**Kick-off: 750 W servo motor, 80 mm frame**

Our buyer supplies handling modules to a large packaging-machine manufacturer and renegotiates prices each year. He needs an AC brushless servo motor that replaces his present one without changes to his machines. We plan 20,000 a year at a works cost of 90 euros, with 2 % off each following year.

**Performance**
- 750 W; 2.24 N m lasting at 3,200 rpm, 7.58 N m peak, 6,000 rpm top speed.
- The existing drive runs on three-phase 460 V and gives 2.9 A lasting and 9.7 A peak.
- Rotor inertia below 1.8 kg cm², for fast indexing.
- Absolute position, 24 bits a turn. The drive supplies 5 V, a serial line and a backup cell for counting turns.
- The axes are horizontal; no holding brake.

**Interfaces**
- 80 mm square flange; pilot 70 h7, 3 mm high; four M6 cap screws on a 90 mm circle, fitted from behind.
- Shaft 19 h6, tip 40 mm from the flange; key 6 x 6 x 25; M6 thread in the end.
- Flying leads to 4.2 mm pitch plugs: 2 x 2 for power, 3 x 3 for position.

**Limits**
- At most 130 mm behind the flange and 3.2 kg with leads. Fixed cable exits stand at most 16 mm above the body.
- 392 N radial at the key's middle and 147 N pushing the shaft inward; bearings last 20,000 h at 3,200 rpm.
- Air to 40 °C, on a metal plate. Body IP67; the plugs sit in dry trunking. Some motors drive oil-filled gearboxes.
- A 50 N pull on a lead mustn't reach the connections inside the motor.

We build small motors. The volume pays for dedicated tooling, but our winding machines reach a coil only from outside, and the line has no station for measuring and shimming.

## Design

**1. Torque from 2.9 A**

The drive fixes the torque constant: 2.24 / 2.9 = 0.77 N m/A, and 7.58 / 9.7 = 0.78 at the peak. The rotor sits directly on the output shaft, since 2.24 N m at 3,200 rpm already gives 750 W.

I choose twelve teeth with one coil each round ten poles. A winding that spans several slots needs about 15 mm of end turns at each end, against 6.5 mm here. That adds 17 mm and gives 133 mm behind the flange, over the limit.

The stator stack is 44.8 mm long with a 46 mm bore. Each coil has 98 turns of 0.45 mm wire, and two pairs run in parallel per phase, so 196 turns act in series. With 1 T in the gap, 3/√2 × 2 × 196 × 0.933 × 1 T × 0.0228 m × 0.0448 m = 0.79 N m/A. The magnets are 3.3 mm thick NdFeB. The 1 T is assumed; the flux with hot magnets must be calculated before release, and needs testing.

**2. A slim rotor for fast indexing**

The rotor is 45 mm across its glass tape, which leaves 0.5 mm to the stator. Its inertia adds up to about 1.5 kg cm²: core 0.69, magnets 0.47, shaft and balance plates 0.30, bearing rings and small parts 0.07. A shorter 50 mm rotor of equal torque would reach about 1.9 and miss the target.

The stator flux turns at 6,000 / 60 × 5 = 500 Hz, so its sheets are 0.35 mm M270-35A. The rotor's flux is steady, and cheaper 0.5 mm M400-50A serves.

**3. Coils that our machines can reach**

A one-piece stator would have slot mouths of about 1.1 mm, and our machines can't wind through a bore anyway. Each tooth is therefore its own pack, wound from outside. Tongues and grooves close twelve teeth into a ring.

Seven narrower sheets at each end of a tooth make room for the insulator's skirt, which runs under a 0.25 mm aramid and polyester liner. This lengthens the path from wire to iron. A ring board joins the coils, which avoids hand wiring, and epoxy fills the stator.

**4. One casting from flange to seam**

The housing is a single A380 die casting. A separate flange and tube would add a joint to seal and align. Grey iron would add about 0.9 kg to the housing and rear bracket and take the motor to 3.7 kg. The body is 79.4 mm across between its flat sides, so it clears a 10 mm cap-screw head on the 90 mm circle by 0.3 mm.

The 75.1 mm stator is shrunk into a 75 mm bore. At 100 °C the aluminium outgrows the steel by (21.8 − 12) × 10⁻⁶ × 80 × 75 = 0.06 mm, so 0.04 mm of fit remains. I estimate 100 N m of grip there, and 15 N m for the loosest pair; both need testing.

**5. Bearings without shims**

The bearing centres are 76.5 mm apart and the load acts 40.5 mm ahead of the front one. It carries 392 × 117 / 76.5 = 600 N, the rear one 207 N.

- **Front, 6204:** the rear washer's preload adds 180 N of thrust, so the equivalent load is 0.56 × 600 + 2 × 180 = 696 N. (12,800 / 696)³ × 10⁶ / (60 × 3,200) gives about 32,000 h. A 6004 would pass through the stator's bore and simplify assembly, but its 9,400 N rating gives only about 13,000 h.
- **Rear, 6202:** a wave washer of three turns preloads it with about 180 N, which the 147 N thrust doesn't lift. The equivalent load is 0.56 × 207 + 1.76 × 180 = 433 N, for about 28,000 h.

The front plate has 0.25 mm of air under its rim, so its screws always clamp the bearing, even one that is 0.12 mm narrow. The washer takes up the length tolerance at the rear.

A single turn would be too stiff for that: at 250 N/mm, 0.16 mm less room takes it from 200 to 240 N, and the rear bearing to about 17,000 h. Three turns have 50 N/mm. Their room is 2.8 mm on average and varies by 0.26 mm either way: 0.05 each from the housing's and the shaft's shoulders, 0.02 from the bracket, 0.06 from the bearing's width, 0.05 from play and 0.03 from heat. That moves the load by 13 N. I specify the washer at 180 ± 17 N, so the preload stays between 150 and 210 N.

The C45 shaft sees 392 × 40.5 = 15.9 N m at the front bearing, or 20 MPa. Even four times that, for the circlip groove's notch, is far below the 250 MPa or so that C45 endures. At peak torque the key's side carries 798 N over 2.5 × 22 mm, or 15 MPa, against a yield point of about 300 MPa.

**6. Water, and oil from a gearbox**

A 20 x 30 x 5 lip seal faces its open side outward, toward the gearbox. Its lip runs at π × 0.0199 × 100 = 6.3 m/s at top speed. O-rings close the front plate, rear bracket and encoder cover.

Upright cable glands would exceed the 16 mm height and cost more than moulded parts. Two low moulded boxes, 12.8 and 14 mm high, squeeze rubber pads and grommets instead. Potting round the cores stops water that creeps along them.

**7. 24 bits from a coarse disc**

A magnet and angle chip give 14 bits: absolute, but too coarse. A fine optical disc with its own bearings would strain the price. I combine the magnet with a 256-line disc on the motor's shaft. The magnet tells which line, if its error stays below half a line, 0.7 degrees; 16-bit interpolation within the line completes 8 + 16 = 24 bits. Two opposite heads cancel the disc's run-out.

**8. Leads that can be pulled**

A ring crimped on each jacket lies between a fork and a stop in its box, which take pull and push. The encoder lead leaves at 30 degrees and passes the power box. The phase cores are soldered to posts, so there is no plug inside the winding space.

**Making**

- Housing, rear bracket, front plate: A380 die castings. Draft is on the cast faces; the flange, joint faces, fits, seals and holes are machined.
- Sheets: stamped and interlocked in their dies. One rotor core and twelve tooth packs leave them ready to handle.
- Insulators, cover, encoder base, boxes: moulded PBT-GF30 V0.
- Pads and grommets: moulded NBR.
- Shaft: turned, with journals, seal land and encoder stub ground between centres.
- Encoder hub: turned, with bore and disc seat in one chucking.
- Bought: bearings, seals, magnets, liners, wire, plugs, disc and reticle.

**Assembly**

1. Insulate and wind the teeth, close the ring, solder the board and cast the resin.
2. Heat the housing to 160 °C and lower it over the stator. Solder the phase cores and crimp the earth lug.
3. Press plates and core on the shaft; glue and tape the magnets; balance; fit the rear bearing.
4. Lower the housing over the rotor on guides. Press the 47 mm front bearing in from the front, as it can't pass the 46 mm bore, and fit its retaining ring.
5. Screw on the earth lug, then fit the rear bracket and the front plate with its seal.
6. Fit hub, disc, magnet, base and board. Plug in the encoder lead and store the rotor's angle.
7. Close the cover and boxes; fit the lead-end plugs, key and label.

For service, four screws free the encoder cover, and two notches take a blade. A new encoder needs its angle stored again. The potted stator can't be rewound.

**Check**

| Target | Verdict |
|---|---|
| 750 W, 2.24 N m lasting | Torque constant not shown: 0.79 N m/A rests on the assumed 1 T. Heating to be tested. Copper loses 3 × 2.9² × 1.3 = 33 W cold |
| 7.58 N m peak | Not shown: 9.7 × 0.79 = 7.66 N m leaves 1 % for saturation. To be calculated at 9.7 A, then tested for saturation; if it falls short, the stack must grow |
| 6,000 rpm on 460 V | Back voltage about 280 V between lines; running to be tested |
| Inertia below 1.8 kg cm² | Met, about 1.5 |
| 24 bits, absolute | Resolution planned; the board's chips, read heads and turn counter aren't in the model yet. Serial protocol to be asked of the buyer; accuracy to be tested |
| Flange, shaft, plugs | Sizes met: pilot 70 x 3, holes on 90, shaft 19 x 40, key 6 x 6 x 25, M6, plugs 2 x 2 and 3 x 3. The buyer must give the pin order |
| 130 mm behind flange | Met, 115.8 |
| Exits within 16 mm | Met, 14 |
| 3.2 kg | Met, about 2.8 with leads |
| Shaft loads, 20,000 h | To be tested, with grease life. By calculation the rear bearing lasts about 28,000 h at the nominal preload, and 22,000 h at the highest, 210 N |
| IP67, oil, 40 °C air | To be tested |
| 50 N pull | To be tested; crimp grip decides |
| No brake, no shimming | Met |
| 90 euros | Not costed, nor is the yearly 2 %; both are due before release. Served by the casting, coarse disc, low boxes and ring board |

Weak spots that stay open: an outward thrust of 147 N would add to the preload and cut the front bearing to about 15,000 h; the buyer must say whether it occurs. The winding has no temperature sensor, so he must also confirm that the drive's overload trip protects it. The encoder board may reach 95 °C by estimate, so I specify chips rated for 125 °C. The NBR seals also run near their temperature limit; if the lip's calculated temperature exceeds it, the shaft seal must change to FKM.

design.py (build123d, millimetres) builds the pieces and their assembly, and ends with product, the parts list, where each made piece names the folder of its shop programs. Its other words: bodies: what moves as one, the first standing still; joins: how the copies of a body hold; joints: a tree, each at 0 in the pose drawn; cables: drawn only; order: each copy with the way it comes from, and how far; show: about six seconds of the product at work; stands: false if it is held, hung or bolted down; mounted: what a wall, door or bench holds; carries: the load of its use; yearly: how many are made in a year; spec: the ratings, loads, sizes and flows of such a product; drives: what moves each axis; tools: tool points with their payload; tolerances: datums, sizes and fits that matter, by piece. Part 1 of 3:

FILE: design.py
"""AC brushless servo motor: 750 W, 80 mm frame, twelve teeth, ten poles, absolute encoder, no brake.

Pieces on the axis are built with z along the shaft, z = 0 on the flange face and y up.
Cable boxes and pads are built with x along the shaft and z = 0 on the top face; grommets with x along their lead.
"""
import functools
import math

from build123d import *


# ---------------------------------------------------------------- flange and body
FRAME, FLANGE_T, FLANGE_R = 80, 8, 6.5  # the usual 80 mm servo flange: a 70 pilot and four holes on a 90 circle
BODY_D = 79.4  # between the rails; clears the heads of the flange's M6 cap screws
BOLT_CIRCLE, BOLT_HOLE = 90, 6.6  # for M6
PILOT_D, PILOT_H = 70, 3  # h7
CORNER_BEVEL_R, CORNER_BEVEL = 52, 15  # the flange's corners are turned off from this radius, at this angle
RAIL_W, RAIL_R, RAIL_DRAFT, RECESS_R = 51.8, 3, 2.5, 1  # the four flat sides: width, edge radius, lean of their flanks, and the radius at their foot
SEAM_Z, SCREW_SEAT_Z, REAR_Z, END_Z = -91.4, -106, -111, -115.8
STOCK, THIN_STOCK, TOP_STOCK, SHORT_DRAFT, CORE_DRAFT = 0.4, 0.25, 0.7, 1.2, 1.05  # casting stock and draft
FLUTE_L, FLUTE_W, FLUTE_ANGLE, FLUTE_DRAFT, FLUTE_Z = 7.5, 5, 31.8, 0.55, -3.5  # flutes in the bore core out the rails' corners
LEAD_IN = 0.4
EDGE_BREAK = 0.3  # milled on the flange's rim and bolt holes and on the rear bracket's notches, which are drawn sharp
MOULDED_PLAY = 0.2  # on a moulded diameter of about 50
LABEL_L, LABEL_H, LABEL_T, LABEL_R, LABEL_AT = 50, 26, 0.1, 2, (-66.2, 4.5)

# ---------------------------------------------------------------- screws: tap drill, pitch and clearance hole
TAP_DRILL = {2.5: 2.05, 3: 2.5, 6: 5}
PITCH = {2.5: 0.45, 3: 0.5, 6: 1}
CLEAR = {2: 2.4, 2.5: 2.9, 3: 3.4}
PAN_HEAD = {2: (4, 1.6), 2.5: (5, 2.1), 3: (5.6, 2.4)}  # ISO 7045
RUN_OUT = 2.5  # pitches of drilled hole under a thread
SEALING_WASHER = (2.7, 6, 0.5)  # nylon, under the boxes' screws: three of their threads open into the motor
DOWEL_D, DOWEL_PLAY = 2, 0.1  # spring pins ISO 8752, which clock the rear bracket and the encoder hub

# ---------------------------------------------------------------- front end
PLATE_D, PLATE_FACE_Z, PLATE_SEAT_Z, PLATE_PLAY = 64, 2, -3, 0.04
PLATE_SCREW_R, PLATE_NOTCH, PLATE_NOTCH_Z = 29, 6.4, -0.5
PLATE_SCREWS = (90, 210, 330)
PLATE_THREAD = 6.5
PLATE_NIP = 0.25  # air under the plate: its screws clamp the bearing's outer ring with some 3 kN, also a ring that is 0.12 narrow
SEAL = (20, 30, 5)  # lip seal TC: shaft, outside, width; its open side faces the gearbox
SEAL_LAND_D, SEAL_LAND_END_Z = 19.9, -3  # within the seal's 20 h11 (DIN 3760); the bearing passes over the lips' track without touching it
SEAL_LIP_D, SEAL_LIP_T = 25, 1  # the shoulder behind the seal
FRONT_BEARING, FRONT_BEARING_Z = (20, 47, 14), -6  # 6204, and its front face
FRONT_SHOULDER_D, FRONT_HUB_D, FRONT_HUB_Z = 41, 55, -21.7
BOSS_W, PLATE_BOSS_Z = 7, -13
CORD, GLAND_DEPTH, GLAND_W = 1.5, 1.2, 2.1  # metric O-rings, squeezed 20 % in glands that they fill to 70 % at most
GLAND_LEAD_IN, GLAND_LEAD_ANGLE, FRONT_GLAND_W = 0.9, 20, 2.5  # ISO 3601-2: both walls of the front gland have a lead-in, and the ring seals between the two
FRONT_RING, BRACKET_RING = 46, 74  # their bores; a gland's outer wall has the ring's outside diameter
CIRCLIP_T, CIRCLIP_GROOVE_D, CIRCLIP_GROOVE_W = 1.2, 19, 1.3  # DIN 471 20 x 1.2

# ---------------------------------------------------------------- shaft
SHAFT_D, SHAFT_TIP_Z, SHAFT_SHOULDER_Z, SHAFT_CHAMFER = 19, 40, 5, 1  # h6
KEY_W, KEY_L, KEYWAY_DEPTH, KEY_TIGHT = 6, 25, 3.5, 0.02  # DIN 6885 6 x 6; the keyway is P9, narrower than the key
TIP_THREAD, TIP_SINK_D = 20, 8  # M6, with a 60 degree centre
BEARING_TIGHT, CORE_TIGHT = 0.01, 0.04  # k6 under the bearings; the knurl under the core and the balance plates
COLLAR_D, CORE_SEAT_D, REAR_SHOULDER_D = 26, 22, 20
RELIEF_W, RELIEF_DEPTH = 1.5, 0.25  # grinding reliefs
STUB_D, STUB_Z, STUB_PLAY, STUB_THREAD, STUB_SINK_D = 9, -100, 0.01, 8, 4  # carries the encoder hub, and is ground with the journals
HUB_PIN_Z, HUB_PIN_L, HUB_PIN_DEPTH = -97.6, 4, 2.2

# ---------------------------------------------------------------- stator
TEETH, LAYERS, SHEET = 12, 128, 0.35  # thin sheet, as the flux turns at 500 Hz at top speed
STACK = LAYERS * SHEET
STACK_Z = -29  # front face of both stacks
STACK_END_Z = STACK_Z - STACK
STATOR_D, STATOR_BORE, STATOR_TIGHT = 75, 46, 0.1  # shrink fit: 0.04 is left at 100 C, which holds about 100 N m and earths the core
TOOTH_W, SHOE_W, SHOE_R, YOKE_R, SLOT_R, PUNCH_R = 6.4, 10.8, 24.4, 33, 0.5, 0.25
TONGUE_R, TONGUE_ROOT, TONGUE_TIP, TONGUE_H, TONGUE_PLAY = 36.3, 1.4, 0.7, 0.6, 0.03  # its sloping flanks lead it into the next tooth's groove
DIMPLE_D, DIMPLE_H, DIMPLE_PLAY = 1.2, 0.15, 0.4  # half-shears interlock the sheets into packs; the play is in the pieces that cover a pack
TOOTH_DIMPLES = [(28, 0), (33.5, 0)]
END_LAYERS, SKIRT_T = 7, 0.8  # the sheets at each end of a tooth stand back, and the insulator's skirt takes their place under the liner
SKIRT_H = END_LAYERS * SHEET
FIRST_TOOTH, TOOTH_STEP = 225, -360 / TEETH  # the joint of teeth 5 and 6 lies on the vertical
LINER_T, LINER_PROUD, LINER_WEB_PROUD, LINER_LAP = 0.25, 2.5, 0.2, 3.5  # with the skirt, 3 mm of creepage from wire to iron
INSULATOR_H, INSULATOR_D, SADDLE_H, SADDLE_R = 6.5, 72.6, 1.5, 1.2
INNER_FLANGE_T, OUTER_FLANGE_W, SCALLOP_R, SCALLOP_AT = 1, 16, 3, 38
PIN, PIN_L, PIN_HOLE, PIN_DEPTH, PIN_R, PIN_ANGLE = 0.8, 6, 0.9, 3.9, 34.5, 7  # the square pin's corners bite into its hole
WRAP_W, WRAP_DEPTH, WIRE_D = 2, 1.3, 0.45  # the recess in which the wire is wrapped round the pin
COIL_BUILD = (2.8, 4.4)  # 98 turns: thickness at the shoe and at the yoke
WINDING_ROOM_D = 73.4
RESIN_D, RESIN_BORE, RESIN_COVER = 73, 46.2, 0.9  # the cover lies over the wiring board and its joints
RING_BOARD_BORE, BOARD_T, BOARD_PIN_HOLE, LEAD_HOLE, LEAD_PAD_R = 47.2, 1.6, 1.3, 1.4, 30.2
RING_BOARD_Z = STACK_END_Z - INSULATOR_H
POST_PIN_D, POST_COLLAR, POST_H = 1.3, (2.2, 0.5), 3.5  # solder posts for the phase cores stand out of the resin
LEAD_TEETH = {"U": 8, "V": 4, "W": 12}  # each phase lead lands beside the start pin of this coil

# ---------------------------------------------------------------- rotor
POLES, CORE_FLAT_R, CORE_D = 10, 19, 41
CORE_LAYERS, CORE_SHEET = 90, 0.5  # its flux is steady, so the thicker sheet serves
CORE_L = CORE_LAYERS * CORE_SHEET
CORE_END_Z = STACK_Z - CORE_L
MAGNET_W, MAGNET_D, MAGNET_CROWN_R, MAGNET_PLAY, GLUE = 11.2, 44.6, 18, 0.1, 0.02
MAGNET_L = CORE_L - 0.5  # goes between the plates of a stack that is one sheet short
TAPE_T = 0.2
BALANCE_D, BALANCE_T = 43, 2
CORE_DIMPLES, CORE_DIMPLE_R, CORE_DIMPLE_D, CORE_DIMPLE_H = 5, 16, 2, 0.25  # they keep the magnets' flats in line

# ---------------------------------------------------------------- rear bracket
REAR_SCREW_AT, REAR_SCREW_L, REAR_THREAD = (-22.5, 35.5), 25, 10.5  # four M3 in a pinwheel
LOCK_WASHER = (3.1, 5.6, 1)  # DIN 7980 3
DOWEL_AT, DOWEL_L, DOWEL_DEPTH = (17.5, 37.2), 8, 4.5
NOTCH_AT, NOTCH_R, REAR_ROUND_D, REAR_EDGE_R = (-13.5, 31.5), 2.4, 76, 2
SPIGOT_D, SPIGOT_H, SPIGOT_PLAY, SPIGOT_BORE = 77, 4, 0.04, 71
REAR_BEARING, REAR_BEARING_Z, REAR_BEARING_PLAY = (15, 35, 11), -84, 0.02  # 6202, and its front face
WAVE_WASHER, WAVE_TURNS, WAVE_GAP = (27.5, 34.5, 0.5), 3, 2.6  # 50 N/mm: 180 N at 2.8, the mean gap with bearing widths, play and heat; the rated thrust of 147 N doesn't lift it
REAR_HUB_D, FLOOR_HOLE_D, FLOOR_Z, FLOOR_T, CHAMBER_D = 42, 26, -99, 3, 50
POCKET_D, POCKET_Z, POCKET_DRAFT = 56.4, -104.2, 2.5
CORNER_CORE_D, CORNER_CORE_Z = 3.6, -104.5  # cores in the four corners without a screw
EARTH_AT, EARTH_Z, EARTH_THREAD, LUG_T, LUG_L = (31, 45), -91.6, 6.5, 0.8, 10  # radius and angle
EARTH_SEAT_D, EARTH_SEAT_H = 6.4, 0.6  # a raised seat, spot-faced and masked, so that the lug lies on bare metal

# ---------------------------------------------------------------- encoder
COVER_D, COVER_FLANGE_T, COVER_WALL, COVER_SPIGOT_H = 66, 2.5, 2, 2.6
COVER_RING, COVER_CORD, COVER_GLAND_D, COVER_GLAND_DEPTH = 50, 2, 55.2, 1.55  # a face seal, squeezed 22 % wherever the cover sits in its play
PRY_NOTCH = (5, 2.5, 1)  # width, depth and height of two notches for a blade
COVER_SCREW_R, COVER_SCREWS, COVER_THREAD, COVER_BOSS_Z = 30, (45, 135, 225, 315), 6.5, -101
HUB_D, HUB_FLANGE_D, HUB_FLANGE_T, HUB_DEPTH, HUB_WEB = 13, 22, 1.2, 4.2, 1.7
DISC_D, DISC_T, DISC_Z, TRACK_R, DISC_LINES = 26, 0.5, -101, 10.7, 256
# The reticle has half the disc's lines: such a three-grating head keeps its signal as the gap changes
RETICLE, RETICLE_Z, RETICLE_FLAT_Y, RETICLE_LEDGE_D, BASE_WEB_T = (15, 27, 0.5), -105.1, 12, 25, 2
ANGLE_MAGNET = (6, 2.5)  # magnetised across; it lies 0.8 from the angle chip
MAGNET_HEAD, MAGNET_POCKET, MAGNET_POCKET_PLAY, MAGNET_SCREW_L = (9, 2.6), 1.7, 0.1, 8  # the hub's screw carries it in its hexagon head
BASE_WALL, BASE_RIM_H, BASE_FLAT_Y, POST_D = 3, 1, 16.5, 6
BASE_SCREW_R, BASE_SCREWS, BASE_THREAD, BASE_BOSS_Z = 19.6, (34, 146, 270), 5, -90.5  # uneven, so that base and board fit one way only
ENCODER_BOARD_D, ENCODER_BOARD_FLAT_Y, ENCODER_BOARD_Z, ENCODER_BOARD_HOLE = 45.4, 15, -107.1, 2.7
SOCKET, SOCKET_Y, SOCKET_PITCH, BOARD_PLUG_OUT = (12, 4.05, 4.25), 12.2, 1.25, 2.4  # JST GH, 7 ways
LATCH_W, LATCH_BARB, LATCH_CATCH_Y = 4, 0.4, 1.2

# ---------------------------------------------------------------- cable boxes
BOX_WALL, BOX_RIM, BOX_TOP, BOX_DRAFT, BOX_EDGE_R, BOX_CORNER_R = 2.2, 0.9, 1.6, 2, 0.6, 1.2
BOX_BOSS_D, BOX_NOTCH = 5.2, 6.4
EXIT_DRAFT = 3  # of the face with the lead's arch, where the mould's core shuts on its cavity
PAD_T, PAD_GAP = 1.5, 1.15  # squeezed 23 %, and 11 % with a thin pad in a deep box
PAD_COLLAR, PAD_COLLAR_H, PAD_COLLAR_TIGHT = 0.8, 2, 0.3  # lines the hole for the cores, seals in it and locates the pad
POWER_BOX_X, POWER_BOX_W, POWER_BOX_H = (-88, -63.5), 22, 12.8
POWER_SCREWS, POWER_SCREW_Z, POWER_SCREW_L = [(-78.3, -7.5), (-78.3, 7.5)], 8.4, 12
POWER_D, POWER_Z, POWER_ARCH, POWER_CORE_D, POWER_CORE_PITCH = 8, 5.7, 9.8, 1.9, 2
POWER_SLOT_X, POWER_SLOT = -84, (10.2, 4)
POWER_GROMMET_W, POWER_RING, POWER_STOP_ARCH = 13, (9.8, 4), 6.4  # the crimp ring's outside and length
ENCODER_BOX_X, ENCODER_BOX_Y, ENCODER_BOX_H = (-108.7, -90.2), (-11, 16), 14
ENCODER_SLANT, ENCODER_SLANT_X, FOOT, FOOT_H = 30, -98, 0.9, 2  # the lead leaves square to a slanted face, and so passes the power box
SEAM_WALL, SEAM_RELIEF = 3.2, 0.3  # the box seals and stands on the bracket alone: its front wall reaches back over the seam, and clears the housing
ENCODER_SCREWS, ENCODER_SCREW_Z, ENCODER_SCREW_L = [(-94.2, -7.3), (-105, 12.3)], 10.3, 14
ENCODER_WALL, ENCODER_THREAD = 5.6, 4  # the front screw's thread runs through the wall, and the rear one's is blind
ENCODER_D, ENCODER_ALONG, ENCODER_Z, ENCODER_ARCH, ENCODER_CORE_D, ENCODER_CORE_PITCH = 5.8, 7, 7.3, 7.6, 0.9, 1
ENCODER_HOLE_AT, ENCODER_HOLE_D, ENCODER_BOSS = (-104.8, 1.7), 5, (10, -98)
ENCODER_GROMMET_W, ENCODER_RING, ENCODER_STOP_ARCH = 10.2, (7.6, 3), 4.2
GROMMET_RECESS, GROMMET_T, GROMMET_SQUEEZE = 0.6, 2.4, 0.22  # the nose's wall is squeezed 20 % between arch and jacket
# Behind the wall lie the grommet's flange, a fork, the ring that is crimped on the jacket, and a stop: the fork takes a pull, the stop a push
FORK_T, STOP_T, ANCHOR_PLAY, CRIMP_BITE, RIB_DRAFT = 1.3, 1.1, 0.1, 0.4, 0.5
RING_X = -(BOX_WALL + GROMMET_T + FORK_T + ANCHOR_PLAY)  # the ring's front, from the box's face

# ---------------------------------------------------------------- plugs: x toward the mouth, z toward the latch
PLUG_PITCH, TOWER, TOWER_L, PLUG_BODY_L, PLUG_WALL, CAVITY_D = 4.2, 3.7, 9, 11, 0.6, 2.7
POWER_PLUG_AT = Location((-33.4, -36, 83.8), (-77, -7, -4))
ENCODER_PLUG_AT = Location((-71.7, -52, 71.7), (47, -21, -57))
SHELL_W, SHELL_L, SHELL_FRONT_L, SHELL_REAR_H, SHELL_WALL, SHELL_LIP = 18.2, 18.6, 5.6, 5.2, 1.5, 1.2
SHELL_SCREW_AT, SHELL_SCREW_Z, SHELL_CLAMP_L, SHELL_DRAFT = (-14.6, 5.8), 3.9, 7, 1
SHELL_RIBS, SHELL_RIB_PITCH, SHELL_RIB_W, SHELL_RIB_BITE = 2, 2, 1.2, 0.4  # in the tail, from the screws' line back; the screws press them into the jacket
PLUG_COLLAR, PLUG_COLLAR_T, PLUG_PLAY = 14.6, 1.2, 0.1  # caught behind the shell's lip
SLEEVE_T, SLEEVE_NECK, SLEEVE_BORE, SLEEVE_BEND_R, SLEEVE_BEND = 0.3, 5.5, 5, 24, 36  # the sleeve follows the last bend of the power lead

ON_FLOOR = (Align.CENTER, Align.CENTER, Align.MIN)
HANGING = (Align.CENTER, Align.CENTER, Align.MAX)
RECESS_Z = PLATE_SEAT_Z - PLATE_NIP
FRONT_GLAND_Z = PLATE_SEAT_Z - FRONT_GLAND_W  # its floor
FRONT_BEARING_END_Z = FRONT_BEARING_Z - FRONT_BEARING[2]
REAR_BEARING_END_Z = REAR_BEARING_Z - REAR_BEARING[2]
WASHER_SEAT_Z = REAR_BEARING_END_Z - WAVE_GAP
COLLAR_END_Z = STACK_Z + BALANCE_T
CORE_SEAT_END_Z = CORE_END_Z - BALANCE_T - 1
STUB_START_Z = REAR_BEARING_END_Z - 0.3
SPIGOT_GROOVE_Z = SEAM_Z + 0.9  # rear wall of the O-ring's groove
RESIN_END_Z = RING_BOARD_Z - BOARD_T - RESIN_COVER
HUB_END_Z = STUB_Z - HUB_WEB


def tan(angle):
    return math.tan(math.radians(angle))


def polar(radius, angle):
    return radius * math.cos(math.radians(angle)), radius * math.sin(math.radians(angle))


def spun(point, angle):
    x, y = point[:2]
    c, s = polar(1, angle)
    return (x * c - y * s, x * s + y * c, *point[2:])


FLANGE_HOLES = [polar(BOLT_CIRCLE / 2, 45 + 90 * k) for k in range(4)]
FLUTES = [90 * k + side * FLUTE_ANGLE for k in range(4) for side in (1, -1)]
PLATE_HOLES = [polar(PLATE_SCREW_R, a) for a in PLATE_SCREWS]
REAR_HOLES = [spun(REAR_SCREW_AT, 90 * k) for k in range(4)]
COVER_HOLES = [polar(COVER_SCREW_R, a) for a in COVER_SCREWS]
BASE_HOLES = [polar(BASE_SCREW_R, a) for a in BASE_SCREWS]
TOOTH_ANGLES = [FIRST_TOOTH + k * TOOTH_STEP for k in range(TEETH)]
COIL_PINS = [(polar(PIN_R, a + PIN_ANGLE), polar(PIN_R, a - PIN_ANGLE)) for a in TOOTH_ANGLES]  # start, end
LEAD_ANGLES = {phase: TOOTH_ANGLES[k - 1] + PIN_ANGLE for phase, k in LEAD_TEETH.items()}
LEAD_POSTS = [polar(LEAD_PAD_R, angle) for angle in LEAD_ANGLES.values()]
ROTOR_DIMPLES = [polar(CORE_DIMPLE_R, 360 * k / CORE_DIMPLES) for k in range(CORE_DIMPLES)]
TOP_FACE = Plane((0, FRAME / 2, 0), x_dir=(0, 0, 1), z_dir=(0, 1, 0))  # the boxes' frame, on the motor's


def outline(points, plane=Plane.XY):
    """A polygon; a third number rounds that corner."""
    area = sum(a[0] * b[1] - b[0] * a[1] for a, b in zip(points, [*points[1:], points[0]]))
    with BuildSketch() as sketch:
        Polygon(*[p[:2] for p in (points if area > 0 else points[::-1])], align=None)
        for p in points:
            if len(p) > 2:
                fillet(sketch.vertices().sort_by_distance((*p[:2], 0))[0], p[2])
    return plane * sketch.sketch


def mirrored(points, plane=Plane.XY):
    """The polygon of these points and their mirror images across x."""
    return outline([*points, *[(x, -y) for x, y in points[::-1]]], plane)


def half_section(points):
    """Points (radius, z) of a round piece, to be revolved about z."""
    return outline(points, Plane.XZ)


def facing_back(z):
    return Plane((0, 0, z), x_dir=(1, 0, 0), z_dir=(0, 0, -1))


def drilled_depth(size, thread):
    return thread + RUN_OUT * PITCH[size]


@functools.cache
def tapped_hole(size, thread):
    """A blind tapped hole that runs from the origin toward -z, with its drilled end."""
    r, end = TAP_DRILL[size] / 2, drilled_depth(size, thread)
    with BuildPart() as hole:
        revolve(half_section([(0, 0), (size / 2, 0), (size / 2, -thread), (r, -thread), (r, -end), (0, -end - r / tan(59))]), Axis.Z)
    return hole.part


@functools.cache
def dowel_hole(d):
    """Runs from the origin toward -z, with the drill's point."""
    with BuildPart() as hole:
        revolve(half_section([(0, 0), (d / 2, 0), (d / 2, -DOWEL_DEPTH), (0, -DOWEL_DEPTH - d / 2 / tan(59))]), Axis.Z)
    return hole.part


# ================================================================ castings
def body_outline(top_stock=0):
    """The body's section: a circle under four flat rails. The corners between the rails give way to the flange bolts."""
    foot = RAIL_W / 2 + FRAME / 2 * tan(RAIL_DRAFT)
    with BuildSketch() as section:
        Circle(BODY_D / 2)
        for k, stock in enumerate((top_stock, 0, 0, 0)):
            top, r = FRAME / 2 + stock, RAIL_R + 2 * stock  # the stock runs out in the rail's edges
            add(outline([spun(p, 90 * k) for p in ((foot, 0), (RAIL_W / 2, top, r), (-RAIL_W / 2, top, r), (-foot, 0))]))
        fillet([v for v in section.vertices() if abs(math.hypot(v.X, v.Y) - BODY_D / 2) < 0.01], RECESS_R)
    return section.sketch


@functools.cache
def housing_casting():
    """Flange, front hub and body in one piece, as they leave the die; its four sides are cast to size."""
    end, mouth, seat = SEAM_Z - STOCK, STATOR_D / 2 - THIN_STOCK, FRONT_BEARING[1] / 2 - STOCK
    with BuildPart() as casting:
        with BuildSketch(facing_back(THIN_STOCK)):
            add(body_outline())
        extrude(amount=THIN_STOCK - end)
        with BuildSketch(facing_back(THIN_STOCK)):
            RectangleRounded(FRAME, FRAME, FLANGE_R)
        extrude(amount=FLANGE_T + THIN_STOCK)
        revolve(half_section([(0, 0), (PILOT_D / 2 + 2, 0), (PILOT_D / 2 + 2, THIN_STOCK), (PILOT_D / 2 + 1.5 * STOCK, THIN_STOCK, 0.6),
                              (PILOT_D / 2 + STOCK, PILOT_H + STOCK), (0, PILOT_H + STOCK)]), Axis.Z)
        # recess for the front plate, and the bearing seat
        revolve(half_section([
            (0, PILOT_H + STOCK), (PLATE_D / 2 - STOCK, PILOT_H + STOCK), (PLATE_D / 2 - 2 * STOCK, RECESS_Z + STOCK, 0.8),
            (seat, RECESS_Z + STOCK), (seat - 0.7, FRONT_BEARING_END_Z + STOCK, 0.8), (FRONT_SHOULDER_D / 2 - STOCK, FRONT_BEARING_END_Z + STOCK),
            (FRONT_SHOULDER_D / 2 - 1.5 * STOCK, FRONT_HUB_Z), (0, FRONT_HUB_Z)]), Axis.Z, mode=Mode.SUBTRACT)
        # room for the stator, round the front hub
        revolve(half_section([
            (0, end), (mouth, end), (mouth + (end + FLANGE_T) * tan(CORE_DRAFT), -FLANGE_T + 1, 1.5), (FRONT_HUB_D / 2 + 0.6, -FLANGE_T + 1, 1.5),
            (FRONT_HUB_D / 2, FRONT_HUB_Z, 1), (0, FRONT_HUB_Z)]), Axis.Z, mode=Mode.SUBTRACT)
        for angle in FLUTES:
            with BuildSketch(Plane.XY.offset(end)):
                with Locations(polar(SPIGOT_D / 2 - THIN_STOCK - FLUTE_W / 2, angle)):
                    SlotOverall(FLUTE_L, FLUTE_W, rotation=angle + 90)
            extrude(amount=FLUTE_Z - end, taper=FLUTE_DRAFT, mode=Mode.SUBTRACT)
        # bosses beside the hub take the front plate's screws
        with BuildSketch(facing_back(-FLANGE_T + 2)):
            for angle in PLATE_SCREWS:
                with Locations(polar(PLATE_SCREW_R, -angle)):
                    Circle(BOSS_W / 2)
        extrude(amount=-FLANGE_T + 2 - PLATE_BOSS_Z, taper=3)
    return casting.part


# Turned faces of the housing, (radius, z), in the order of the cut
FRONT_GLAND_R, GLAND_FLARE = FRONT_RING / 2 + CORD, GLAND_LEAD_IN * tan(GLAND_LEAD_ANGLE)
HOUSING_FACE = [(CORNER_BEVEL_R + 4, -4 * tan(CORNER_BEVEL)), (CORNER_BEVEL_R, 0), (PILOT_D / 2, 0), (PILOT_D / 2, PILOT_H - LEAD_IN),
                (PILOT_D / 2 - LEAD_IN, PILOT_H), (PLATE_D / 2 + LEAD_IN, PILOT_H)]
HOUSING_FRONT_BORE = [(PLATE_D / 2 + LEAD_IN, PILOT_H), (PLATE_D / 2, PILOT_H - LEAD_IN), (PLATE_D / 2, RECESS_Z),
                      (FRONT_GLAND_R + GLAND_FLARE, RECESS_Z), (FRONT_GLAND_R, RECESS_Z - GLAND_LEAD_IN), (FRONT_GLAND_R, FRONT_GLAND_Z),
                      (FRONT_BEARING[1] / 2 + LEAD_IN, FRONT_GLAND_Z), (FRONT_BEARING[1] / 2, FRONT_GLAND_Z - 2 * LEAD_IN),
                      (FRONT_BEARING[1] / 2, FRONT_BEARING_END_Z), (FRONT_SHOULDER_D / 2, FRONT_BEARING_END_Z), (FRONT_SHOULDER_D / 2, FRONT_HUB_Z - 0.5)]
HOUSING_REAR_BORE = [(SPIGOT_D / 2 + 0.3, SEAM_Z), (SPIGOT_D / 2, SEAM_Z + 0.8), (SPIGOT_D / 2, SEAM_Z + SPIGOT_H + 0.3), (STATOR_D / 2, SEAM_Z + SPIGOT_H + 2),
                     (STATOR_D / 2, STACK_Z - 2), (STATOR_D / 2 + RELIEF_DEPTH, STACK_Z - 1), (STATOR_D / 2 + RELIEF_DEPTH, STACK_Z),
                     (WINDING_ROOM_D / 2, STACK_Z), (WINDING_ROOM_D / 2, FRONT_HUB_Z - 0.5), (WINDING_ROOM_D / 2 - 2, FRONT_HUB_Z - 0.5)]


def make_housing():
    with BuildPart() as housing:
        add(housing_casting())
        revolve(half_section([(0, 2 * PILOT_H), (HOUSING_FACE[0][0], 2 * PILOT_H), *HOUSING_FACE, *HOUSING_FRONT_BORE[1:], (0, HOUSING_FRONT_BORE[-1][1])]), Axis.Z, mode=Mode.SUBTRACT)
        revolve(half_section([(0, SEAM_Z - 2), (FRAME, SEAM_Z - 2), (FRAME, SEAM_Z), *HOUSING_REAR_BORE, (0, HOUSING_REAR_BORE[-1][1])]), Axis.Z, mode=Mode.SUBTRACT)
        with Locations(*FLANGE_HOLES):
            Cylinder(BOLT_HOLE / 2, FLANGE_T + 1, align=HANGING, mode=Mode.SUBTRACT)
        with Locations(*[(x, y, RECESS_Z) for x, y in PLATE_HOLES]):
            add(tapped_hole(2.5, PLATE_THREAD), mode=Mode.SUBTRACT)
        with Locations(*[Location((x, y, SEAM_Z), (180, 0, 0)) for x, y in REAR_HOLES]):
            add(tapped_hole(3, REAR_THREAD), mode=Mode.SUBTRACT)
        with Locations(Location((*DOWEL_AT, SEAM_Z), (180, 0, 0))):
            add(dowel_hole(DOWEL_D), mode=Mode.SUBTRACT)
        with BuildSketch(TOP_FACE):
            with Locations(*POWER_SCREWS):
                Circle(2.5 / 2)
            with Locations((POWER_SLOT_X, 0)):
                SlotOverall(*POWER_SLOT, rotation=90)
        extrude(amount=-FLANGE_T, mode=Mode.SUBTRACT)
    return housing.part


def lead_core(beyond=2):
    """The tapered core of the hole for the encoder's cores, from the chamber to beyond the top face."""
    inward = (FRAME - CHAMBER_D) / 2 + 1.2
    with BuildPart(TOP_FACE) as core:
        with Locations((*ENCODER_HOLE_AT, -inward)):
            Cone(ENCODER_HOLE_D / 2 - 0.7, ENCODER_HOLE_D / 2 - 0.7 + (inward + beyond) * tan(1.7), inward + beyond, align=ON_FLOOR)
    return core.part


@functools.cache
def bracket_casting():
    """Rear bearing hub and encoder chamber, as they leave the die; of its sides only the top, which carries the box, has stock."""
    face, lip = SEAM_Z + STOCK, SEAM_Z + SPIGOT_H + STOCK
    seat, floor = REAR_BEARING[1] / 2 - STOCK, FLOOR_Z + FLOOR_T
    (x, y), edge, chord, rear = NOTCH_AT, FRAME / 2 + TOP_STOCK, REAR_ROUND_D / math.sqrt(2), REAR_Z - THIN_STOCK
    notch = [(x, y, NOTCH_R), (x, edge, NOTCH_R), (x + 5, edge), (x + 5, edge + 5), (-edge - 5, edge + 5), (-edge - 5, RAIL_W / 2 + 3),
             (RAIL_W / 2 - 0.3 - chord, RAIL_W / 2 - 0.3, RECESS_R), (y - chord, y, NOTCH_R)]
    with BuildPart() as casting:
        with BuildSketch(facing_back(face).rotated((0, 0, 180))):
            add(body_outline(TOP_STOCK))
        extrude(amount=face - rear, taper=SHORT_DRAFT)
        fillet(casting.faces().sort_by(Axis.Z)[0].edges(), REAR_EDGE_R)
        for k in range(4):  # seats of the four screws
            extrude(outline([spun(p, 90 * k) for p in notch], Plane.XY.offset(rear)), SCREW_SEAT_Z - rear, taper=2, mode=Mode.SUBTRACT)
        revolve(half_section([(0, face), (SPIGOT_D / 2 + 1.5 * STOCK, face), (SPIGOT_D / 2 + STOCK, lip), (REAR_HUB_D / 2, lip), (REAR_HUB_D / 2, REAR_BEARING_Z), (0, REAR_BEARING_Z)]), Axis.Z)
        # the pocket between hub and wall, the bearing seat and the encoder chamber
        revolve(half_section([
            (SPIGOT_BORE / 2, REAR_BEARING_Z), (SPIGOT_BORE / 2, lip), (SPIGOT_BORE / 2 + (POCKET_Z - lip) * tan(POCKET_DRAFT), POCKET_Z, 1.5),
            (POCKET_D / 2 + (floor - POCKET_Z) * tan(POCKET_DRAFT), POCKET_Z, 1.5), (POCKET_D / 2, floor, 1.5),
            (REAR_HUB_D / 2, floor, 1), (REAR_HUB_D / 2 - (REAR_BEARING_Z - floor) * tan(POCKET_DRAFT), REAR_BEARING_Z)]), Axis.Z, mode=Mode.SUBTRACT)
        revolve(half_section([
            (0, REAR_BEARING_Z), (seat, REAR_BEARING_Z), (seat - 0.6, WASHER_SEAT_Z + STOCK, 0.8), (FLOOR_HOLE_D / 2 - STOCK, WASHER_SEAT_Z + STOCK),
            (FLOOR_HOLE_D / 2 - 1.7 * STOCK, FLOOR_Z - STOCK), (CHAMBER_D / 2 - STOCK - 0.6, FLOOR_Z - STOCK, 0.8), (CHAMBER_D / 2 - STOCK, rear), (0, rear)]), Axis.Z, mode=Mode.SUBTRACT)
        with Locations(*[(x, y, face) for x, y in REAR_HOLES]):
            Cone(CLEAR[3] / 2 - 0.45, CLEAR[3] / 2 - 0.1, face - CORNER_CORE_Z - 4, align=HANGING, mode=Mode.SUBTRACT)
        with Locations(*[(-x, y, face) for x, y in REAR_HOLES]):
            Cone(CORNER_CORE_D / 2 - 0.55, CORNER_CORE_D / 2, face - CORNER_CORE_Z, align=HANGING, mode=Mode.SUBTRACT)
        # ribs across the pocket: for the cover's screws, the earth screw and the encoder lead
        rib_r, rib_l = (POCKET_D + SPIGOT_BORE) / 4, 11.5
        for angle in COVER_SCREWS:
            with BuildSketch(Plane.XY.offset(POCKET_Z - 1)):
                with Locations(polar(rib_r, angle)):
                    Rectangle(rib_l, BOSS_W + (angle == EARTH_AT[1]), rotation=angle)
            extrude(amount=(EARTH_Z - EARTH_SEAT_H if angle == EARTH_AT[1] else COVER_BOSS_Z) - POCKET_Z + 1, taper=POCKET_DRAFT)
        with BuildSketch(Plane.XY.offset(EARTH_Z - EARTH_SEAT_H)):
            with Locations(polar(*EARTH_AT)):
                Circle(EARTH_SEAT_D / 2)
        extrude(amount=EARTH_SEAT_H + STOCK, taper=10)
        with BuildSketch(Plane.XY.offset(POCKET_Z - 1)):
            with Locations((ENCODER_HOLE_AT[1], rib_r)):
                Rectangle(ENCODER_BOSS[0], rib_l)
        extrude(amount=ENCODER_BOSS[1] - POCKET_Z + 1, taper=POCKET_DRAFT)
        add(lead_core(), mode=Mode.SUBTRACT)
        with BuildSketch(Plane.XY.offset(floor - 0.3)):
            with Locations(*[polar(BASE_SCREW_R + 1.2, a) for a in BASE_SCREWS]):
                Circle(3)
        extrude(amount=BASE_BOSS_Z - floor + 0.3, taper=4)
    return casting.part


# Turned faces of the rear bracket
SPIGOT_R = (SPIGOT_D - SPIGOT_PLAY) / 2
REAR_SEAT_R = (REAR_BEARING[1] + REAR_BEARING_PLAY) / 2
BRACKET_SPIGOT = [(SPIGOT_R - 0.3, SEAM_Z + SPIGOT_H), (SPIGOT_R, SEAM_Z + SPIGOT_H - 0.3), (SPIGOT_R, SEAM_Z), (FRAME * 0.625, SEAM_Z)]
BRACKET_SEAT = [(REAR_SEAT_R + LEAD_IN, REAR_BEARING_Z), (REAR_SEAT_R, REAR_BEARING_Z - LEAD_IN), (REAR_SEAT_R, WASHER_SEAT_Z),
                (FLOOR_HOLE_D / 2, WASHER_SEAT_Z), (FLOOR_HOLE_D / 2, FLOOR_Z - 1)]
BRACKET_CHAMBER = [(COVER_GLAND_D / 2, REAR_Z), (COVER_GLAND_D / 2, REAR_Z + COVER_GLAND_DEPTH),
                   (CHAMBER_D / 2 + 0.3, REAR_Z + COVER_GLAND_DEPTH), (CHAMBER_D / 2, REAR_Z + COVER_GLAND_DEPTH + 0.3), (CHAMBER_D / 2, FLOOR_Z), (FLOOR_HOLE_D / 2 - 1, FLOOR_Z)]


def make_rear_bracket():
    with BuildPart() as bracket:
        add(bracket_casting())
        split(bisect_by=TOP_FACE, keep=Keep.BOTTOM)
        split(bisect_by=Plane.XY.offset(REAR_Z))
        revolve(half_section([(SPIGOT_BORE / 2 - 1, REAR_BEARING_Z), (SPIGOT_BORE / 2 - 1, SEAM_Z + SPIGOT_H), *BRACKET_SPIGOT, (BRACKET_SPIGOT[-1][0], REAR_BEARING_Z)]), Axis.Z, mode=Mode.SUBTRACT)
        groove = SPIGOT_D / 2 - GLAND_DEPTH
        revolve(half_section([(groove, SPIGOT_GROOVE_Z), (SPIGOT_D / 2, SPIGOT_GROOVE_Z), (SPIGOT_D / 2, SPIGOT_GROOVE_Z + GLAND_W), (groove, SPIGOT_GROOVE_Z + GLAND_W)]), Axis.Z, mode=Mode.SUBTRACT)
        revolve(half_section([(0, REAR_BEARING_Z), *BRACKET_SEAT, (0, BRACKET_SEAT[-1][1])]), Axis.Z, mode=Mode.SUBTRACT)
        revolve(half_section([(0, REAR_Z), *BRACKET_CHAMBER, (0, FLOOR_Z)]), Axis.Z, mode=Mode.SUBTRACT)
        with Locations(*[(x, y, SEAM_Z) for x, y in REAR_HOLES]):
            Cylinder(CLEAR[3] / 2, SEAM_Z - SCREW_SEAT_Z, align=HANGING, mode=Mode.SUBTRACT)
        with Locations(*[Location((x, y, REAR_Z), (180, 0, 0)) for x, y in COVER_HOLES]):
            add(tapped_hole(2.5, COVER_THREAD), mode=Mode.SUBTRACT)
        with Locations(*[Location((x, y, FLOOR_Z), (180, 0, 0)) for x, y in BASE_HOLES]):
            add(tapped_hole(2.5, BASE_THREAD), mode=Mode.SUBTRACT)
        with Locations((*polar(*EARTH_AT), EARTH_Z)):
            Cylinder(EARTH_SEAT_D / 2, 2 * STOCK, align=ON_FLOOR, mode=Mode.SUBTRACT)
            add(tapped_hole(3, EARTH_THREAD), mode=Mode.SUBTRACT)
        with Locations((*DOWEL_AT, SEAM_Z)):
            add(dowel_hole(DOWEL_D + DOWEL_PLAY), mode=Mode.SUBTRACT)
        with BuildSketch(TOP_FACE):
            with Locations(ENCODER_SCREWS[0]):
                Circle(2.5 / 2)
        extrude(amount=-ENCODER_WALL - 1, mode=Mode.SUBTRACT)
        with Locations(TOP_FACE.location * Location(ENCODER_SCREWS[1])):
            add(tapped_hole(2.5, ENCODER_THREAD), mode=Mode.SUBTRACT)
        with BuildSketch(TOP_FACE):
            with Locations(ENCODER_HOLE_AT):
                Circle(ENCODER_HOLE_D / 2)
        extrude(amount=-(FRAME - CHAMBER_D) / 2 - 1, mode=Mode.SUBTRACT)
    return bracket.part


SEAL_SEAT_Z = PLATE_FACE_Z - SEAL[2]
PLATE_R = (PLATE_D - PLATE_PLAY) / 2
PLATE_SPIGOT_R = FRONT_GLAND_R - GLAND_DEPTH
PLATE_RIM = [(PLATE_R - LEAD_IN, PLATE_FACE_Z), (PLATE_R, PLATE_FACE_Z - LEAD_IN), (PLATE_R, PLATE_SEAT_Z + 0.1)]
PLATE_BORE = [(SEAL[1] / 2 + LEAD_IN, PLATE_FACE_Z), (SEAL[1] / 2, PLATE_FACE_Z - LEAD_IN), (SEAL[1] / 2, SEAL_SEAT_Z), (SEAL_LIP_D / 2, SEAL_SEAT_Z), (SEAL_LIP_D / 2, SEAL_SEAT_Z - SEAL_LIP_T - 0.5)]
PLATE_BACK = [(PLATE_SPIGOT_R - GLAND_FLARE, FRONT_BEARING_Z), (PLATE_SPIGOT_R, FRONT_BEARING_Z + GLAND_LEAD_IN), (PLATE_SPIGOT_R, PLATE_SEAT_Z),
              (PLATE_R - LEAD_IN, PLATE_SEAT_Z), (PLATE_R + 0.8, PLATE_SEAT_Z + LEAD_IN + 0.8)]


@functools.cache
def plate_casting():
    back, ring = PLATE_SEAT_Z - STOCK, FRONT_SHOULDER_D / 2
    with BuildPart() as casting:
        revolve(half_section([
            (SEAL[1] / 2 - STOCK, PLATE_FACE_Z), (PLATE_R + STOCK, PLATE_FACE_Z), (PLATE_R + 1.6 * STOCK, back), (PLATE_SPIGOT_R + 1.5 * STOCK, back),
            (PLATE_SPIGOT_R + STOCK, FRONT_BEARING_Z - STOCK), (ring, FRONT_BEARING_Z - STOCK), (ring - 0.4, PLATE_NOTCH_Z - 0.5, 0.8), (SEAL[1] / 2 + 2.8, PLATE_NOTCH_Z - 0.5, 0.8),
            (SEAL[1] / 2 + 2.5, SEAL_SEAT_Z - SEAL_LIP_T), (SEAL_LIP_D / 2 - 1.4 * STOCK, SEAL_SEAT_Z - SEAL_LIP_T), (SEAL_LIP_D / 2 - STOCK, SEAL_SEAT_Z + STOCK),
            (SEAL[1] / 2 - 2 * STOCK, SEAL_SEAT_Z + STOCK, 0.8)]), Axis.Z)
        with BuildSketch(Plane.XY.offset(PLATE_NOTCH_Z)):
            for angle in PLATE_SCREWS:
                with Locations(polar(PLATE_SCREW_R + PLATE_NOTCH / 2, angle)):
                    SlotCenterToCenter(PLATE_NOTCH, PLATE_NOTCH - 0.4, rotation=angle)
        extrude(amount=PLATE_FACE_Z - PLATE_NOTCH_Z, taper=-5, mode=Mode.SUBTRACT)
    return casting.part


def make_front_plate():
    with BuildPart() as plate:
        add(plate_casting())
        revolve(half_section([*PLATE_RIM, (PLATE_D, PLATE_RIM[-1][1]), (PLATE_D, PLATE_FACE_Z)]), Axis.Z, mode=Mode.SUBTRACT)
        revolve(half_section([(0, PLATE_FACE_Z), *PLATE_BORE, (0, PLATE_BORE[-1][1])]), Axis.Z, mode=Mode.SUBTRACT)
        revolve(half_section([(0, FRONT_BEARING_Z - 1), (0, FRONT_BEARING_Z), *PLATE_BACK, (PLATE_BACK[-1][0], FRONT_BEARING_Z - 1)]), Axis.Z, mode=Mode.SUBTRACT)
        with Locations(*PLATE_HOLES):
            Hole(CLEAR[2.5] / 2)
    return plate.part


# ================================================================ rotor
FRONT_SEAT_R, REAR_JOURNAL_R = (FRONT_BEARING[0] + BEARING_TIGHT) / 2, (REAR_BEARING[0] + BEARING_TIGHT) / 2
CORE_SEAT_R, STUB_R = (CORE_SEAT_D + CORE_TIGHT) / 2, (STUB_D - STUB_PLAY) / 2
# Both ends of the shaft, (radius, z), from the end face to the collar
SHAFT_FRONT = [(SHAFT_D / 2 - SHAFT_CHAMFER, SHAFT_TIP_Z), (SHAFT_D / 2, SHAFT_TIP_Z - SHAFT_CHAMFER), (SHAFT_D / 2, SHAFT_SHOULDER_Z),
               (SEAL_LAND_D / 2, SHAFT_SHOULDER_Z - 0.8), (SEAL_LAND_D / 2, SEAL_LAND_END_Z), (FRONT_SEAT_R, SEAL_LAND_END_Z - LEAD_IN),
               (FRONT_SEAT_R, FRONT_BEARING_END_Z), (COLLAR_D / 2 - 0.3, FRONT_BEARING_END_Z),
               (COLLAR_D / 2, FRONT_BEARING_END_Z - 0.3), (COLLAR_D / 2, COLLAR_END_Z)]
SHAFT_REAR = [(STUB_R - LEAD_IN, STUB_Z), (STUB_R, STUB_Z + LEAD_IN), (STUB_R, STUB_START_Z), (REAR_JOURNAL_R - LEAD_IN, STUB_START_Z),
              (REAR_JOURNAL_R, STUB_START_Z + LEAD_IN), (REAR_JOURNAL_R, REAR_BEARING_Z), (REAR_SHOULDER_D / 2 - 0.3, REAR_BEARING_Z),
              (REAR_SHOULDER_D / 2, REAR_BEARING_Z + 0.3), (REAR_SHOULDER_D / 2, CORE_SEAT_END_Z - 1), (CORE_SEAT_R, CORE_SEAT_END_Z + 0.8),
              (CORE_SEAT_R, COLLAR_END_Z), (COLLAR_D / 2, COLLAR_END_Z)]
# Grooves: bottom radius, lower z, width
CIRCLIP_GROOVE = (CIRCLIP_GROOVE_D / 2, FRONT_BEARING_Z, CIRCLIP_GROOVE_W)
FRONT_RELIEF = (FRONT_SEAT_R - RELIEF_DEPTH, FRONT_BEARING_END_Z, RELIEF_W)
REAR_RELIEF = (REAR_JOURNAL_R - RELIEF_DEPTH, REAR_BEARING_Z - RELIEF_W, RELIEF_W)
CORE_RELIEF = (CORE_SEAT_R - RELIEF_DEPTH, COLLAR_END_Z - 0.7, 0.7)
KEYWAY_FLOOR, HUB_PIN_FLOOR = SHAFT_D / 2 - KEYWAY_DEPTH, STUB_D / 2 - HUB_PIN_DEPTH


def make_shaft():
    with BuildPart() as shaft:
        revolve(half_section([(0, SHAFT_TIP_Z), *SHAFT_FRONT, *SHAFT_REAR[-2::-1], (0, STUB_Z)]), Axis.Z)
        for radius, z, width in (CIRCLIP_GROOVE, FRONT_RELIEF, REAR_RELIEF, CORE_RELIEF):
            revolve(half_section([(radius, z), (radius + 1, z), (radius + 1, z + width), (radius, z + width)]), Axis.Z, mode=Mode.SUBTRACT)
        with Locations((0, 0, SHAFT_TIP_Z)):
            add(tapped_hole(6, TIP_THREAD), mode=Mode.SUBTRACT)
            Cone(0, TIP_SINK_D / 2, TIP_SINK_D / 2 / tan(30), align=HANGING, mode=Mode.SUBTRACT)
        with Locations(Location((0, 0, STUB_Z), (180, 0, 0))):
            add(tapped_hole(3, STUB_THREAD), mode=Mode.SUBTRACT)
            Cone(0, STUB_SINK_D / 2, STUB_SINK_D / 2 / tan(30), align=HANGING, mode=Mode.SUBTRACT)
        with BuildSketch(Plane((0, KEYWAY_FLOOR, SHAFT_TIP_Z), x_dir=(0, 0, 1), z_dir=(0, 1, 0))):
            SlotOverall(2 * KEY_L - KEY_TIGHT, KEY_W - KEY_TIGHT)
        extrude(amount=KEY_W, mode=Mode.SUBTRACT)
        with BuildSketch(Plane((0, HUB_PIN_FLOOR, HUB_PIN_Z), x_dir=(0, 0, 1), z_dir=(0, 1, 0))):
            Circle(DOWEL_D / 2)
        extrude(amount=HUB_PIN_L, mode=Mode.SUBTRACT)
    return shaft.part


def make_key():
    with BuildPart() as key:
        with BuildSketch():
            SlotOverall(2 * KEY_L, KEY_W)
            split(bisect_by=Plane.YZ, keep=Keep.BOTTOM)
        extrude(amount=KEY_W)
        chamfer(key.edges().filter_by(Plane.XY), 0.3)
    return key.part


def rotor_outline():
    """Corners of the rotor lamination: ten flats for the magnets, with a locating rib between each two."""
    half = (MAGNET_W + MAGNET_PLAY) / 2
    tip = math.sqrt((CORE_D / 2) ** 2 - half ** 2)
    pocket = [(tip, -half, PUNCH_R), (CORE_FLAT_R, -half, PUNCH_R), (CORE_FLAT_R, half, PUNCH_R), (tip, half, PUNCH_R)]
    return [spun(p, 360 * k / POLES) for k in range(POLES) for p in pocket]

def dimpled(sheet, thickness, places, d, high):
    """A half-shear at each place: its peg is pressed into the pit of the next sheet."""
    # The die pierces them in one sheet of each pack, which parts it from the next pack; here all sheets have them
    with BuildPart() as lamination:
        add(sheet)
        with Locations(*places):
            Cylinder(d / 2, thickness + high, align=ON_FLOOR)
            Cylinder(d / 2, high, align=ON_FLOOR, mode=Mode.SUBTRACT)
    return lamination.part


def make_rotor_lamination():
    with BuildPart() as sheet:
        extrude(outline(rotor_outline()), CORE_SHEET)
        Hole(CORE_SEAT_D / 2)
    return dimpled(sheet.part, CORE_SHEET, ROTOR_DIMPLES, CORE_DIMPLE_D, CORE_DIMPLE_H)


def make_balance_plate():
    with BuildPart() as plate:
        Cylinder(BALANCE_D / 2, BALANCE_T, align=ON_FLOOR)
        Hole(CORE_SEAT_D / 2)
        with Locations(*ROTOR_DIMPLES):
            Hole((CORE_DIMPLE_D + DIMPLE_PLAY) / 2)
    return plate.part


def make_magnet():
    with BuildPart() as magnet:
        with BuildSketch():
            with Locations((MAGNET_D / 2 - MAGNET_CROWN_R, 0)):
                Circle(MAGNET_CROWN_R)
            with Locations((CORE_FLAT_R + GLUE, 0)):
                Rectangle(MAGNET_W, MAGNET_W, align=(Align.MIN, Align.CENTER), mode=Mode.INTERSECT)
        extrude(amount=MAGNET_L)
        chamfer(magnet.edges().filter_by(Axis.Z).group_by(Axis.X)[0], 0.3)
    return magnet.part


def ring(bore, outside, width):
    with BuildPart() as part:
        Cylinder(outside / 2, width, align=ON_FLOOR)
        Hole(bore / 2)
    return part.part


def make_rotor_tape():
    return ring(MAGNET_D, MAGNET_D + 2 * TAPE_T, CORE_L)


HUB_SLOT_W, HUB_SLOT_Z = DOWEL_D + DOWEL_PLAY, HUB_PIN_Z - DOWEL_D / 2 - 0.3


def make_encoder_hub():
    with BuildPart() as hub:
        revolve(half_section([
            (STUB_D / 2 + 0.3, STUB_Z + HUB_DEPTH), (HUB_D / 2, STUB_Z + HUB_DEPTH), (HUB_D / 2, DISC_Z + HUB_FLANGE_T), (HUB_FLANGE_D / 2, DISC_Z + HUB_FLANGE_T),
            (HUB_FLANGE_D / 2, DISC_Z), (HUB_D / 2, DISC_Z), (HUB_D / 2, HUB_END_Z),
            (CLEAR[3] / 2, HUB_END_Z), (CLEAR[3] / 2, STUB_Z), (STUB_D / 2, STUB_Z), (STUB_D / 2, STUB_Z + HUB_DEPTH - 0.3)]), Axis.Z)
        with Locations((0, 0, HUB_SLOT_Z)):  # for the shaft's pin
            Box(HUB_SLOT_W, HUB_D, HUB_DEPTH, align=(Align.CENTER, Align.MIN, Align.MIN), mode=Mode.SUBTRACT)
    return hub.part


def make_code_disc():
    with BuildPart() as disc:
        add(ring(HUB_D + 2 * GLUE, DISC_D, DISC_T))
        chamfer(disc.edges().filter_by(GeomType.CIRCLE).sort_by(SortBy.RADIUS)[:2], 0.15)
    return disc.part


MAGNET_NECK_D, MAGNET_POCKET_D = 3 - 0.65 * PITCH[3], ANGLE_MAGNET[0] + MAGNET_POCKET_PLAY


def make_magnet_screw():
    """M3 in brass, which leaves the field alone. The head stands on z = 0, and the shank points to -z."""
    across, high = MAGNET_HEAD
    with BuildPart() as part:
        with BuildSketch():
            RegularPolygon(across / 2, 6, major_radius=False)
        extrude(amount=high)
        revolve(half_section([(0, 0), (MAGNET_NECK_D / 2, 0), (MAGNET_NECK_D / 2, -PITCH[3]), (3 / 2, -PITCH[3]), (3 / 2, -MAGNET_SCREW_L), (0, -MAGNET_SCREW_L)]), Axis.Z)
        with Locations((0, 0, high)):
            Cylinder(MAGNET_POCKET_D / 2, MAGNET_POCKET, align=HANGING, mode=Mode.SUBTRACT)
    return part.part


def make_angle_magnet():
    with BuildPart() as magnet:
        Cylinder(ANGLE_MAGNET[0] / 2, ANGLE_MAGNET[1], align=ON_FLOOR)
        chamfer(magnet.edges().filter_by(GeomType.CIRCLE), 0.2)
    return magnet.part


# ================================================================ stator: a tooth points from +x toward the axis
def tongue(angle, play):
    """Corners of a tongue on the radial line at this angle, from the yoke outward; it stands toward +y."""
    root, tip, high = TONGUE_ROOT / 2 + play, TONGUE_TIP / 2 + play, TONGUE_H + play
    return [spun((TONGUE_R + r, h, PUNCH_R), angle) for r, h in ((-root, 0), (-tip, high), (tip, high), (root, 0))]


def tooth_sheet(back=0):
    """The outline of a tooth whose slot faces stand back by so much."""
    half, shoe, flank, yoke = 180 / TEETH, SHOE_R - back, TOOTH_W / 2 - back, YOKE_R + back
    side = [(STATOR_BORE / 2 - 2, SHOE_W / 2), (shoe, SHOE_W / 2, PUNCH_R), (shoe, flank, SLOT_R), (yoke, flank, SLOT_R), (yoke, yoke * tan(half))]
    corners = [*[(x, -y, *r) for x, y, *r in side], *tongue(-half, TONGUE_PLAY), polar(FRAME, -half), polar(FRAME, half), *tongue(half, 0)[::-1], *side[::-1]]
    with BuildSketch() as sheet:
        add(outline(corners))
        Circle((STATOR_D + STATOR_TIGHT) / 2, mode=Mode.INTERSECT)
        Circle(STATOR_BORE / 2, mode=Mode.SUBTRACT)
    return sheet.sketch


def make_stator_lamination():
    with BuildPart() as sheet:
        extrude(tooth_sheet(), SHEET)
    return dimpled(sheet.part, SHEET, TOOTH_DIMPLES, DIMPLE_D, DIMPLE_H)


def make_end_lamination():
    with BuildPart() as sheet:
        extrude(tooth_sheet(SKIRT_T), SHEET)
    return dimpled(sheet.part, SHEET, TOOTH_DIMPLES, DIMPLE_D, DIMPLE_H)


COIL_FROM, COIL_TO, COIL_CORE_W = SHOE_R + LINER_T, YOKE_R - LINER_T, TOOTH_W + 2 * LINER_T
COIL_SLOPE = (COIL_BUILD[1] - COIL_BUILD[0]) / (COIL_TO - COIL_FROM)
LINER_L, FOLD_GAP = STACK + 2 * LINER_PROUD, 0.02


def over_coil(x, layers, gaps=1):
    """A point over the coil's outer face, outside so many layers of liner."""
    return x, COIL_CORE_W / 2 + COIL_BUILD[0] + (x - COIL_FROM) * COIL_SLOPE + (layers * LINER_T + gaps * FOLD_GAP) * math.hypot(1, COIL_SLOPE)


def make_slot_liner():
    """Wraps one side of a coil, about the middle of its tooth. Its two flaps are folded over the turns after winding and lap,
    so that two layers lie between neighbouring coils."""
    flank, bend, flap, lap = TOOTH_W / 2, SLOT_R - LINER_T, COIL_TO - LINER_T, YOKE_R - LINER_T - LINER_LAP
    section = [over_coil(flap, 1), over_coil(SHOE_R, 1), (SHOE_R, flank, SLOT_R), (YOKE_R, flank, SLOT_R), over_coil(YOKE_R, 2, 2), over_coil(lap, 2, 2),
               over_coil(lap, 1, 2), over_coil(COIL_TO, 1, 2), (COIL_TO, flank + LINER_T, bend), (COIL_FROM, flank + LINER_T, bend), over_coil(COIL_FROM, 0), over_coil(flap, 0)]
    with BuildPart() as liner:
        extrude(outline(section), LINER_L / 2, both=True)
        # the web is notched where the turns cross the saddles; legs and flaps stand proud of the stack
        with Locations(*[((SHOE_R + YOKE_R) / 2, flank, side * LINER_L / 2) for side in (1, -1)]):
            Box(COIL_TO - COIL_FROM, 3 * SLOT_R, 2 * (LINER_PROUD - LINER_WEB_PROUD), mode=Mode.SUBTRACT)
    return liner.part


@functools.cache
def insulator_body():
    """Flanges, saddle and skirts, flush with the slot faces of the full sheets."""
    shoe, flank, yoke = SHOE_R - SKIRT_T, TOOTH_W / 2 - SKIRT_T, YOKE_R + SKIRT_T
    skirt = [(shoe, SHOE_W / 2), (shoe, flank, SLOT_R), (yoke, flank, SLOT_R), (yoke, OUTER_FLANGE_W / 2), (YOKE_R, OUTER_FLANGE_W / 2),
             (YOKE_R, TOOTH_W / 2, SLOT_R), (SHOE_R, TOOTH_W / 2, SLOT_R), (SHOE_R, SHOE_W / 2)]
    saddle = [(-TOOTH_W / 2, 0), (TOOTH_W / 2, 0), (TOOTH_W / 2, SADDLE_H, SADDLE_R), (-TOOTH_W / 2, SADDLE_H, SADDLE_R)]
    with BuildPart() as insulator:
        with BuildSketch():
            with Locations((SHOE_R - INNER_FLANGE_T / 2, 0)):
                Rectangle(INNER_FLANGE_T, SHOE_W)
        extrude(amount=INSULATOR_H - 1, taper=1)
        with BuildSketch():
            with Locations((YOKE_R, 0)):
                Rectangle(INSULATOR_H, OUTER_FLANGE_W, align=(Align.MIN, Align.CENTER))
            Circle(INSULATOR_D / 2, mode=Mode.INTERSECT)
        extrude(amount=INSULATOR_H, taper=0.8)
        with Locations((SCALLOP_AT, 0)):
            Cone(SCALLOP_R, SCALLOP_R + 0.1, INSULATOR_H, align=ON_FLOOR, mode=Mode.SUBTRACT)
        extrude(outline(saddle, Plane.YZ.offset(SHOE_R - 0.5)), YOKE_R - SHOE_R + 1)
        for side in (1, -1):
            extrude(outline([(x, side * y, *r) for x, y, *r in skirt]), -SKIRT_H)
    return insulator.part


def make_tooth_insulator():
    """Stands on z = 0, the end of the tooth stack."""
    with BuildPart() as insulator:
        add(insulator_body())
        with Locations(*TOOTH_DIMPLES):
            Cylinder((DIMPLE_D + DIMPLE_PLAY) / 2, DIMPLE_H + 0.1, align=ON_FLOOR, mode=Mode.SUBTRACT)
        with Locations(*[(*polar(PIN_R, side * PIN_ANGLE), INSULATOR_H) for side in (1, -1)]):
            Cylinder(PIN_HOLE / 2, PIN_DEPTH, align=HANGING, mode=Mode.SUBTRACT)
        with BuildSketch(Plane.XY.offset(INSULATOR_H - WRAP_DEPTH)):
            with Locations(*[Vector(polar(PIN_R, side * PIN_ANGLE)) - (WRAP_W / 2, 0) for side in (1, -1)]):
                SlotCenterToCenter(WRAP_W, WRAP_W)
        extrude(amount=WRAP_DEPTH, taper=-2, mode=Mode.SUBTRACT)
    return insulator.part


COIL_L = STACK + 2 * SADDLE_H


def make_coil():
    # The envelope of the turns, about the middle of its tooth
    with BuildPart() as coil:
        for x, build in zip((COIL_FROM, COIL_TO), COIL_BUILD):
            with BuildSketch(Plane.YZ.offset(x)):
                RectangleRounded(COIL_CORE_W + 2 * build, COIL_L + 2 * build, SADDLE_R + build)
        loft(ruled=True)
        with BuildSketch(Plane.YZ.offset(COIL_FROM)):
            RectangleRounded(COIL_CORE_W, COIL_L, SADDLE_R)
        extrude(amount=COIL_TO - COIL_FROM, mode=Mode.SUBTRACT)
    return coil.part
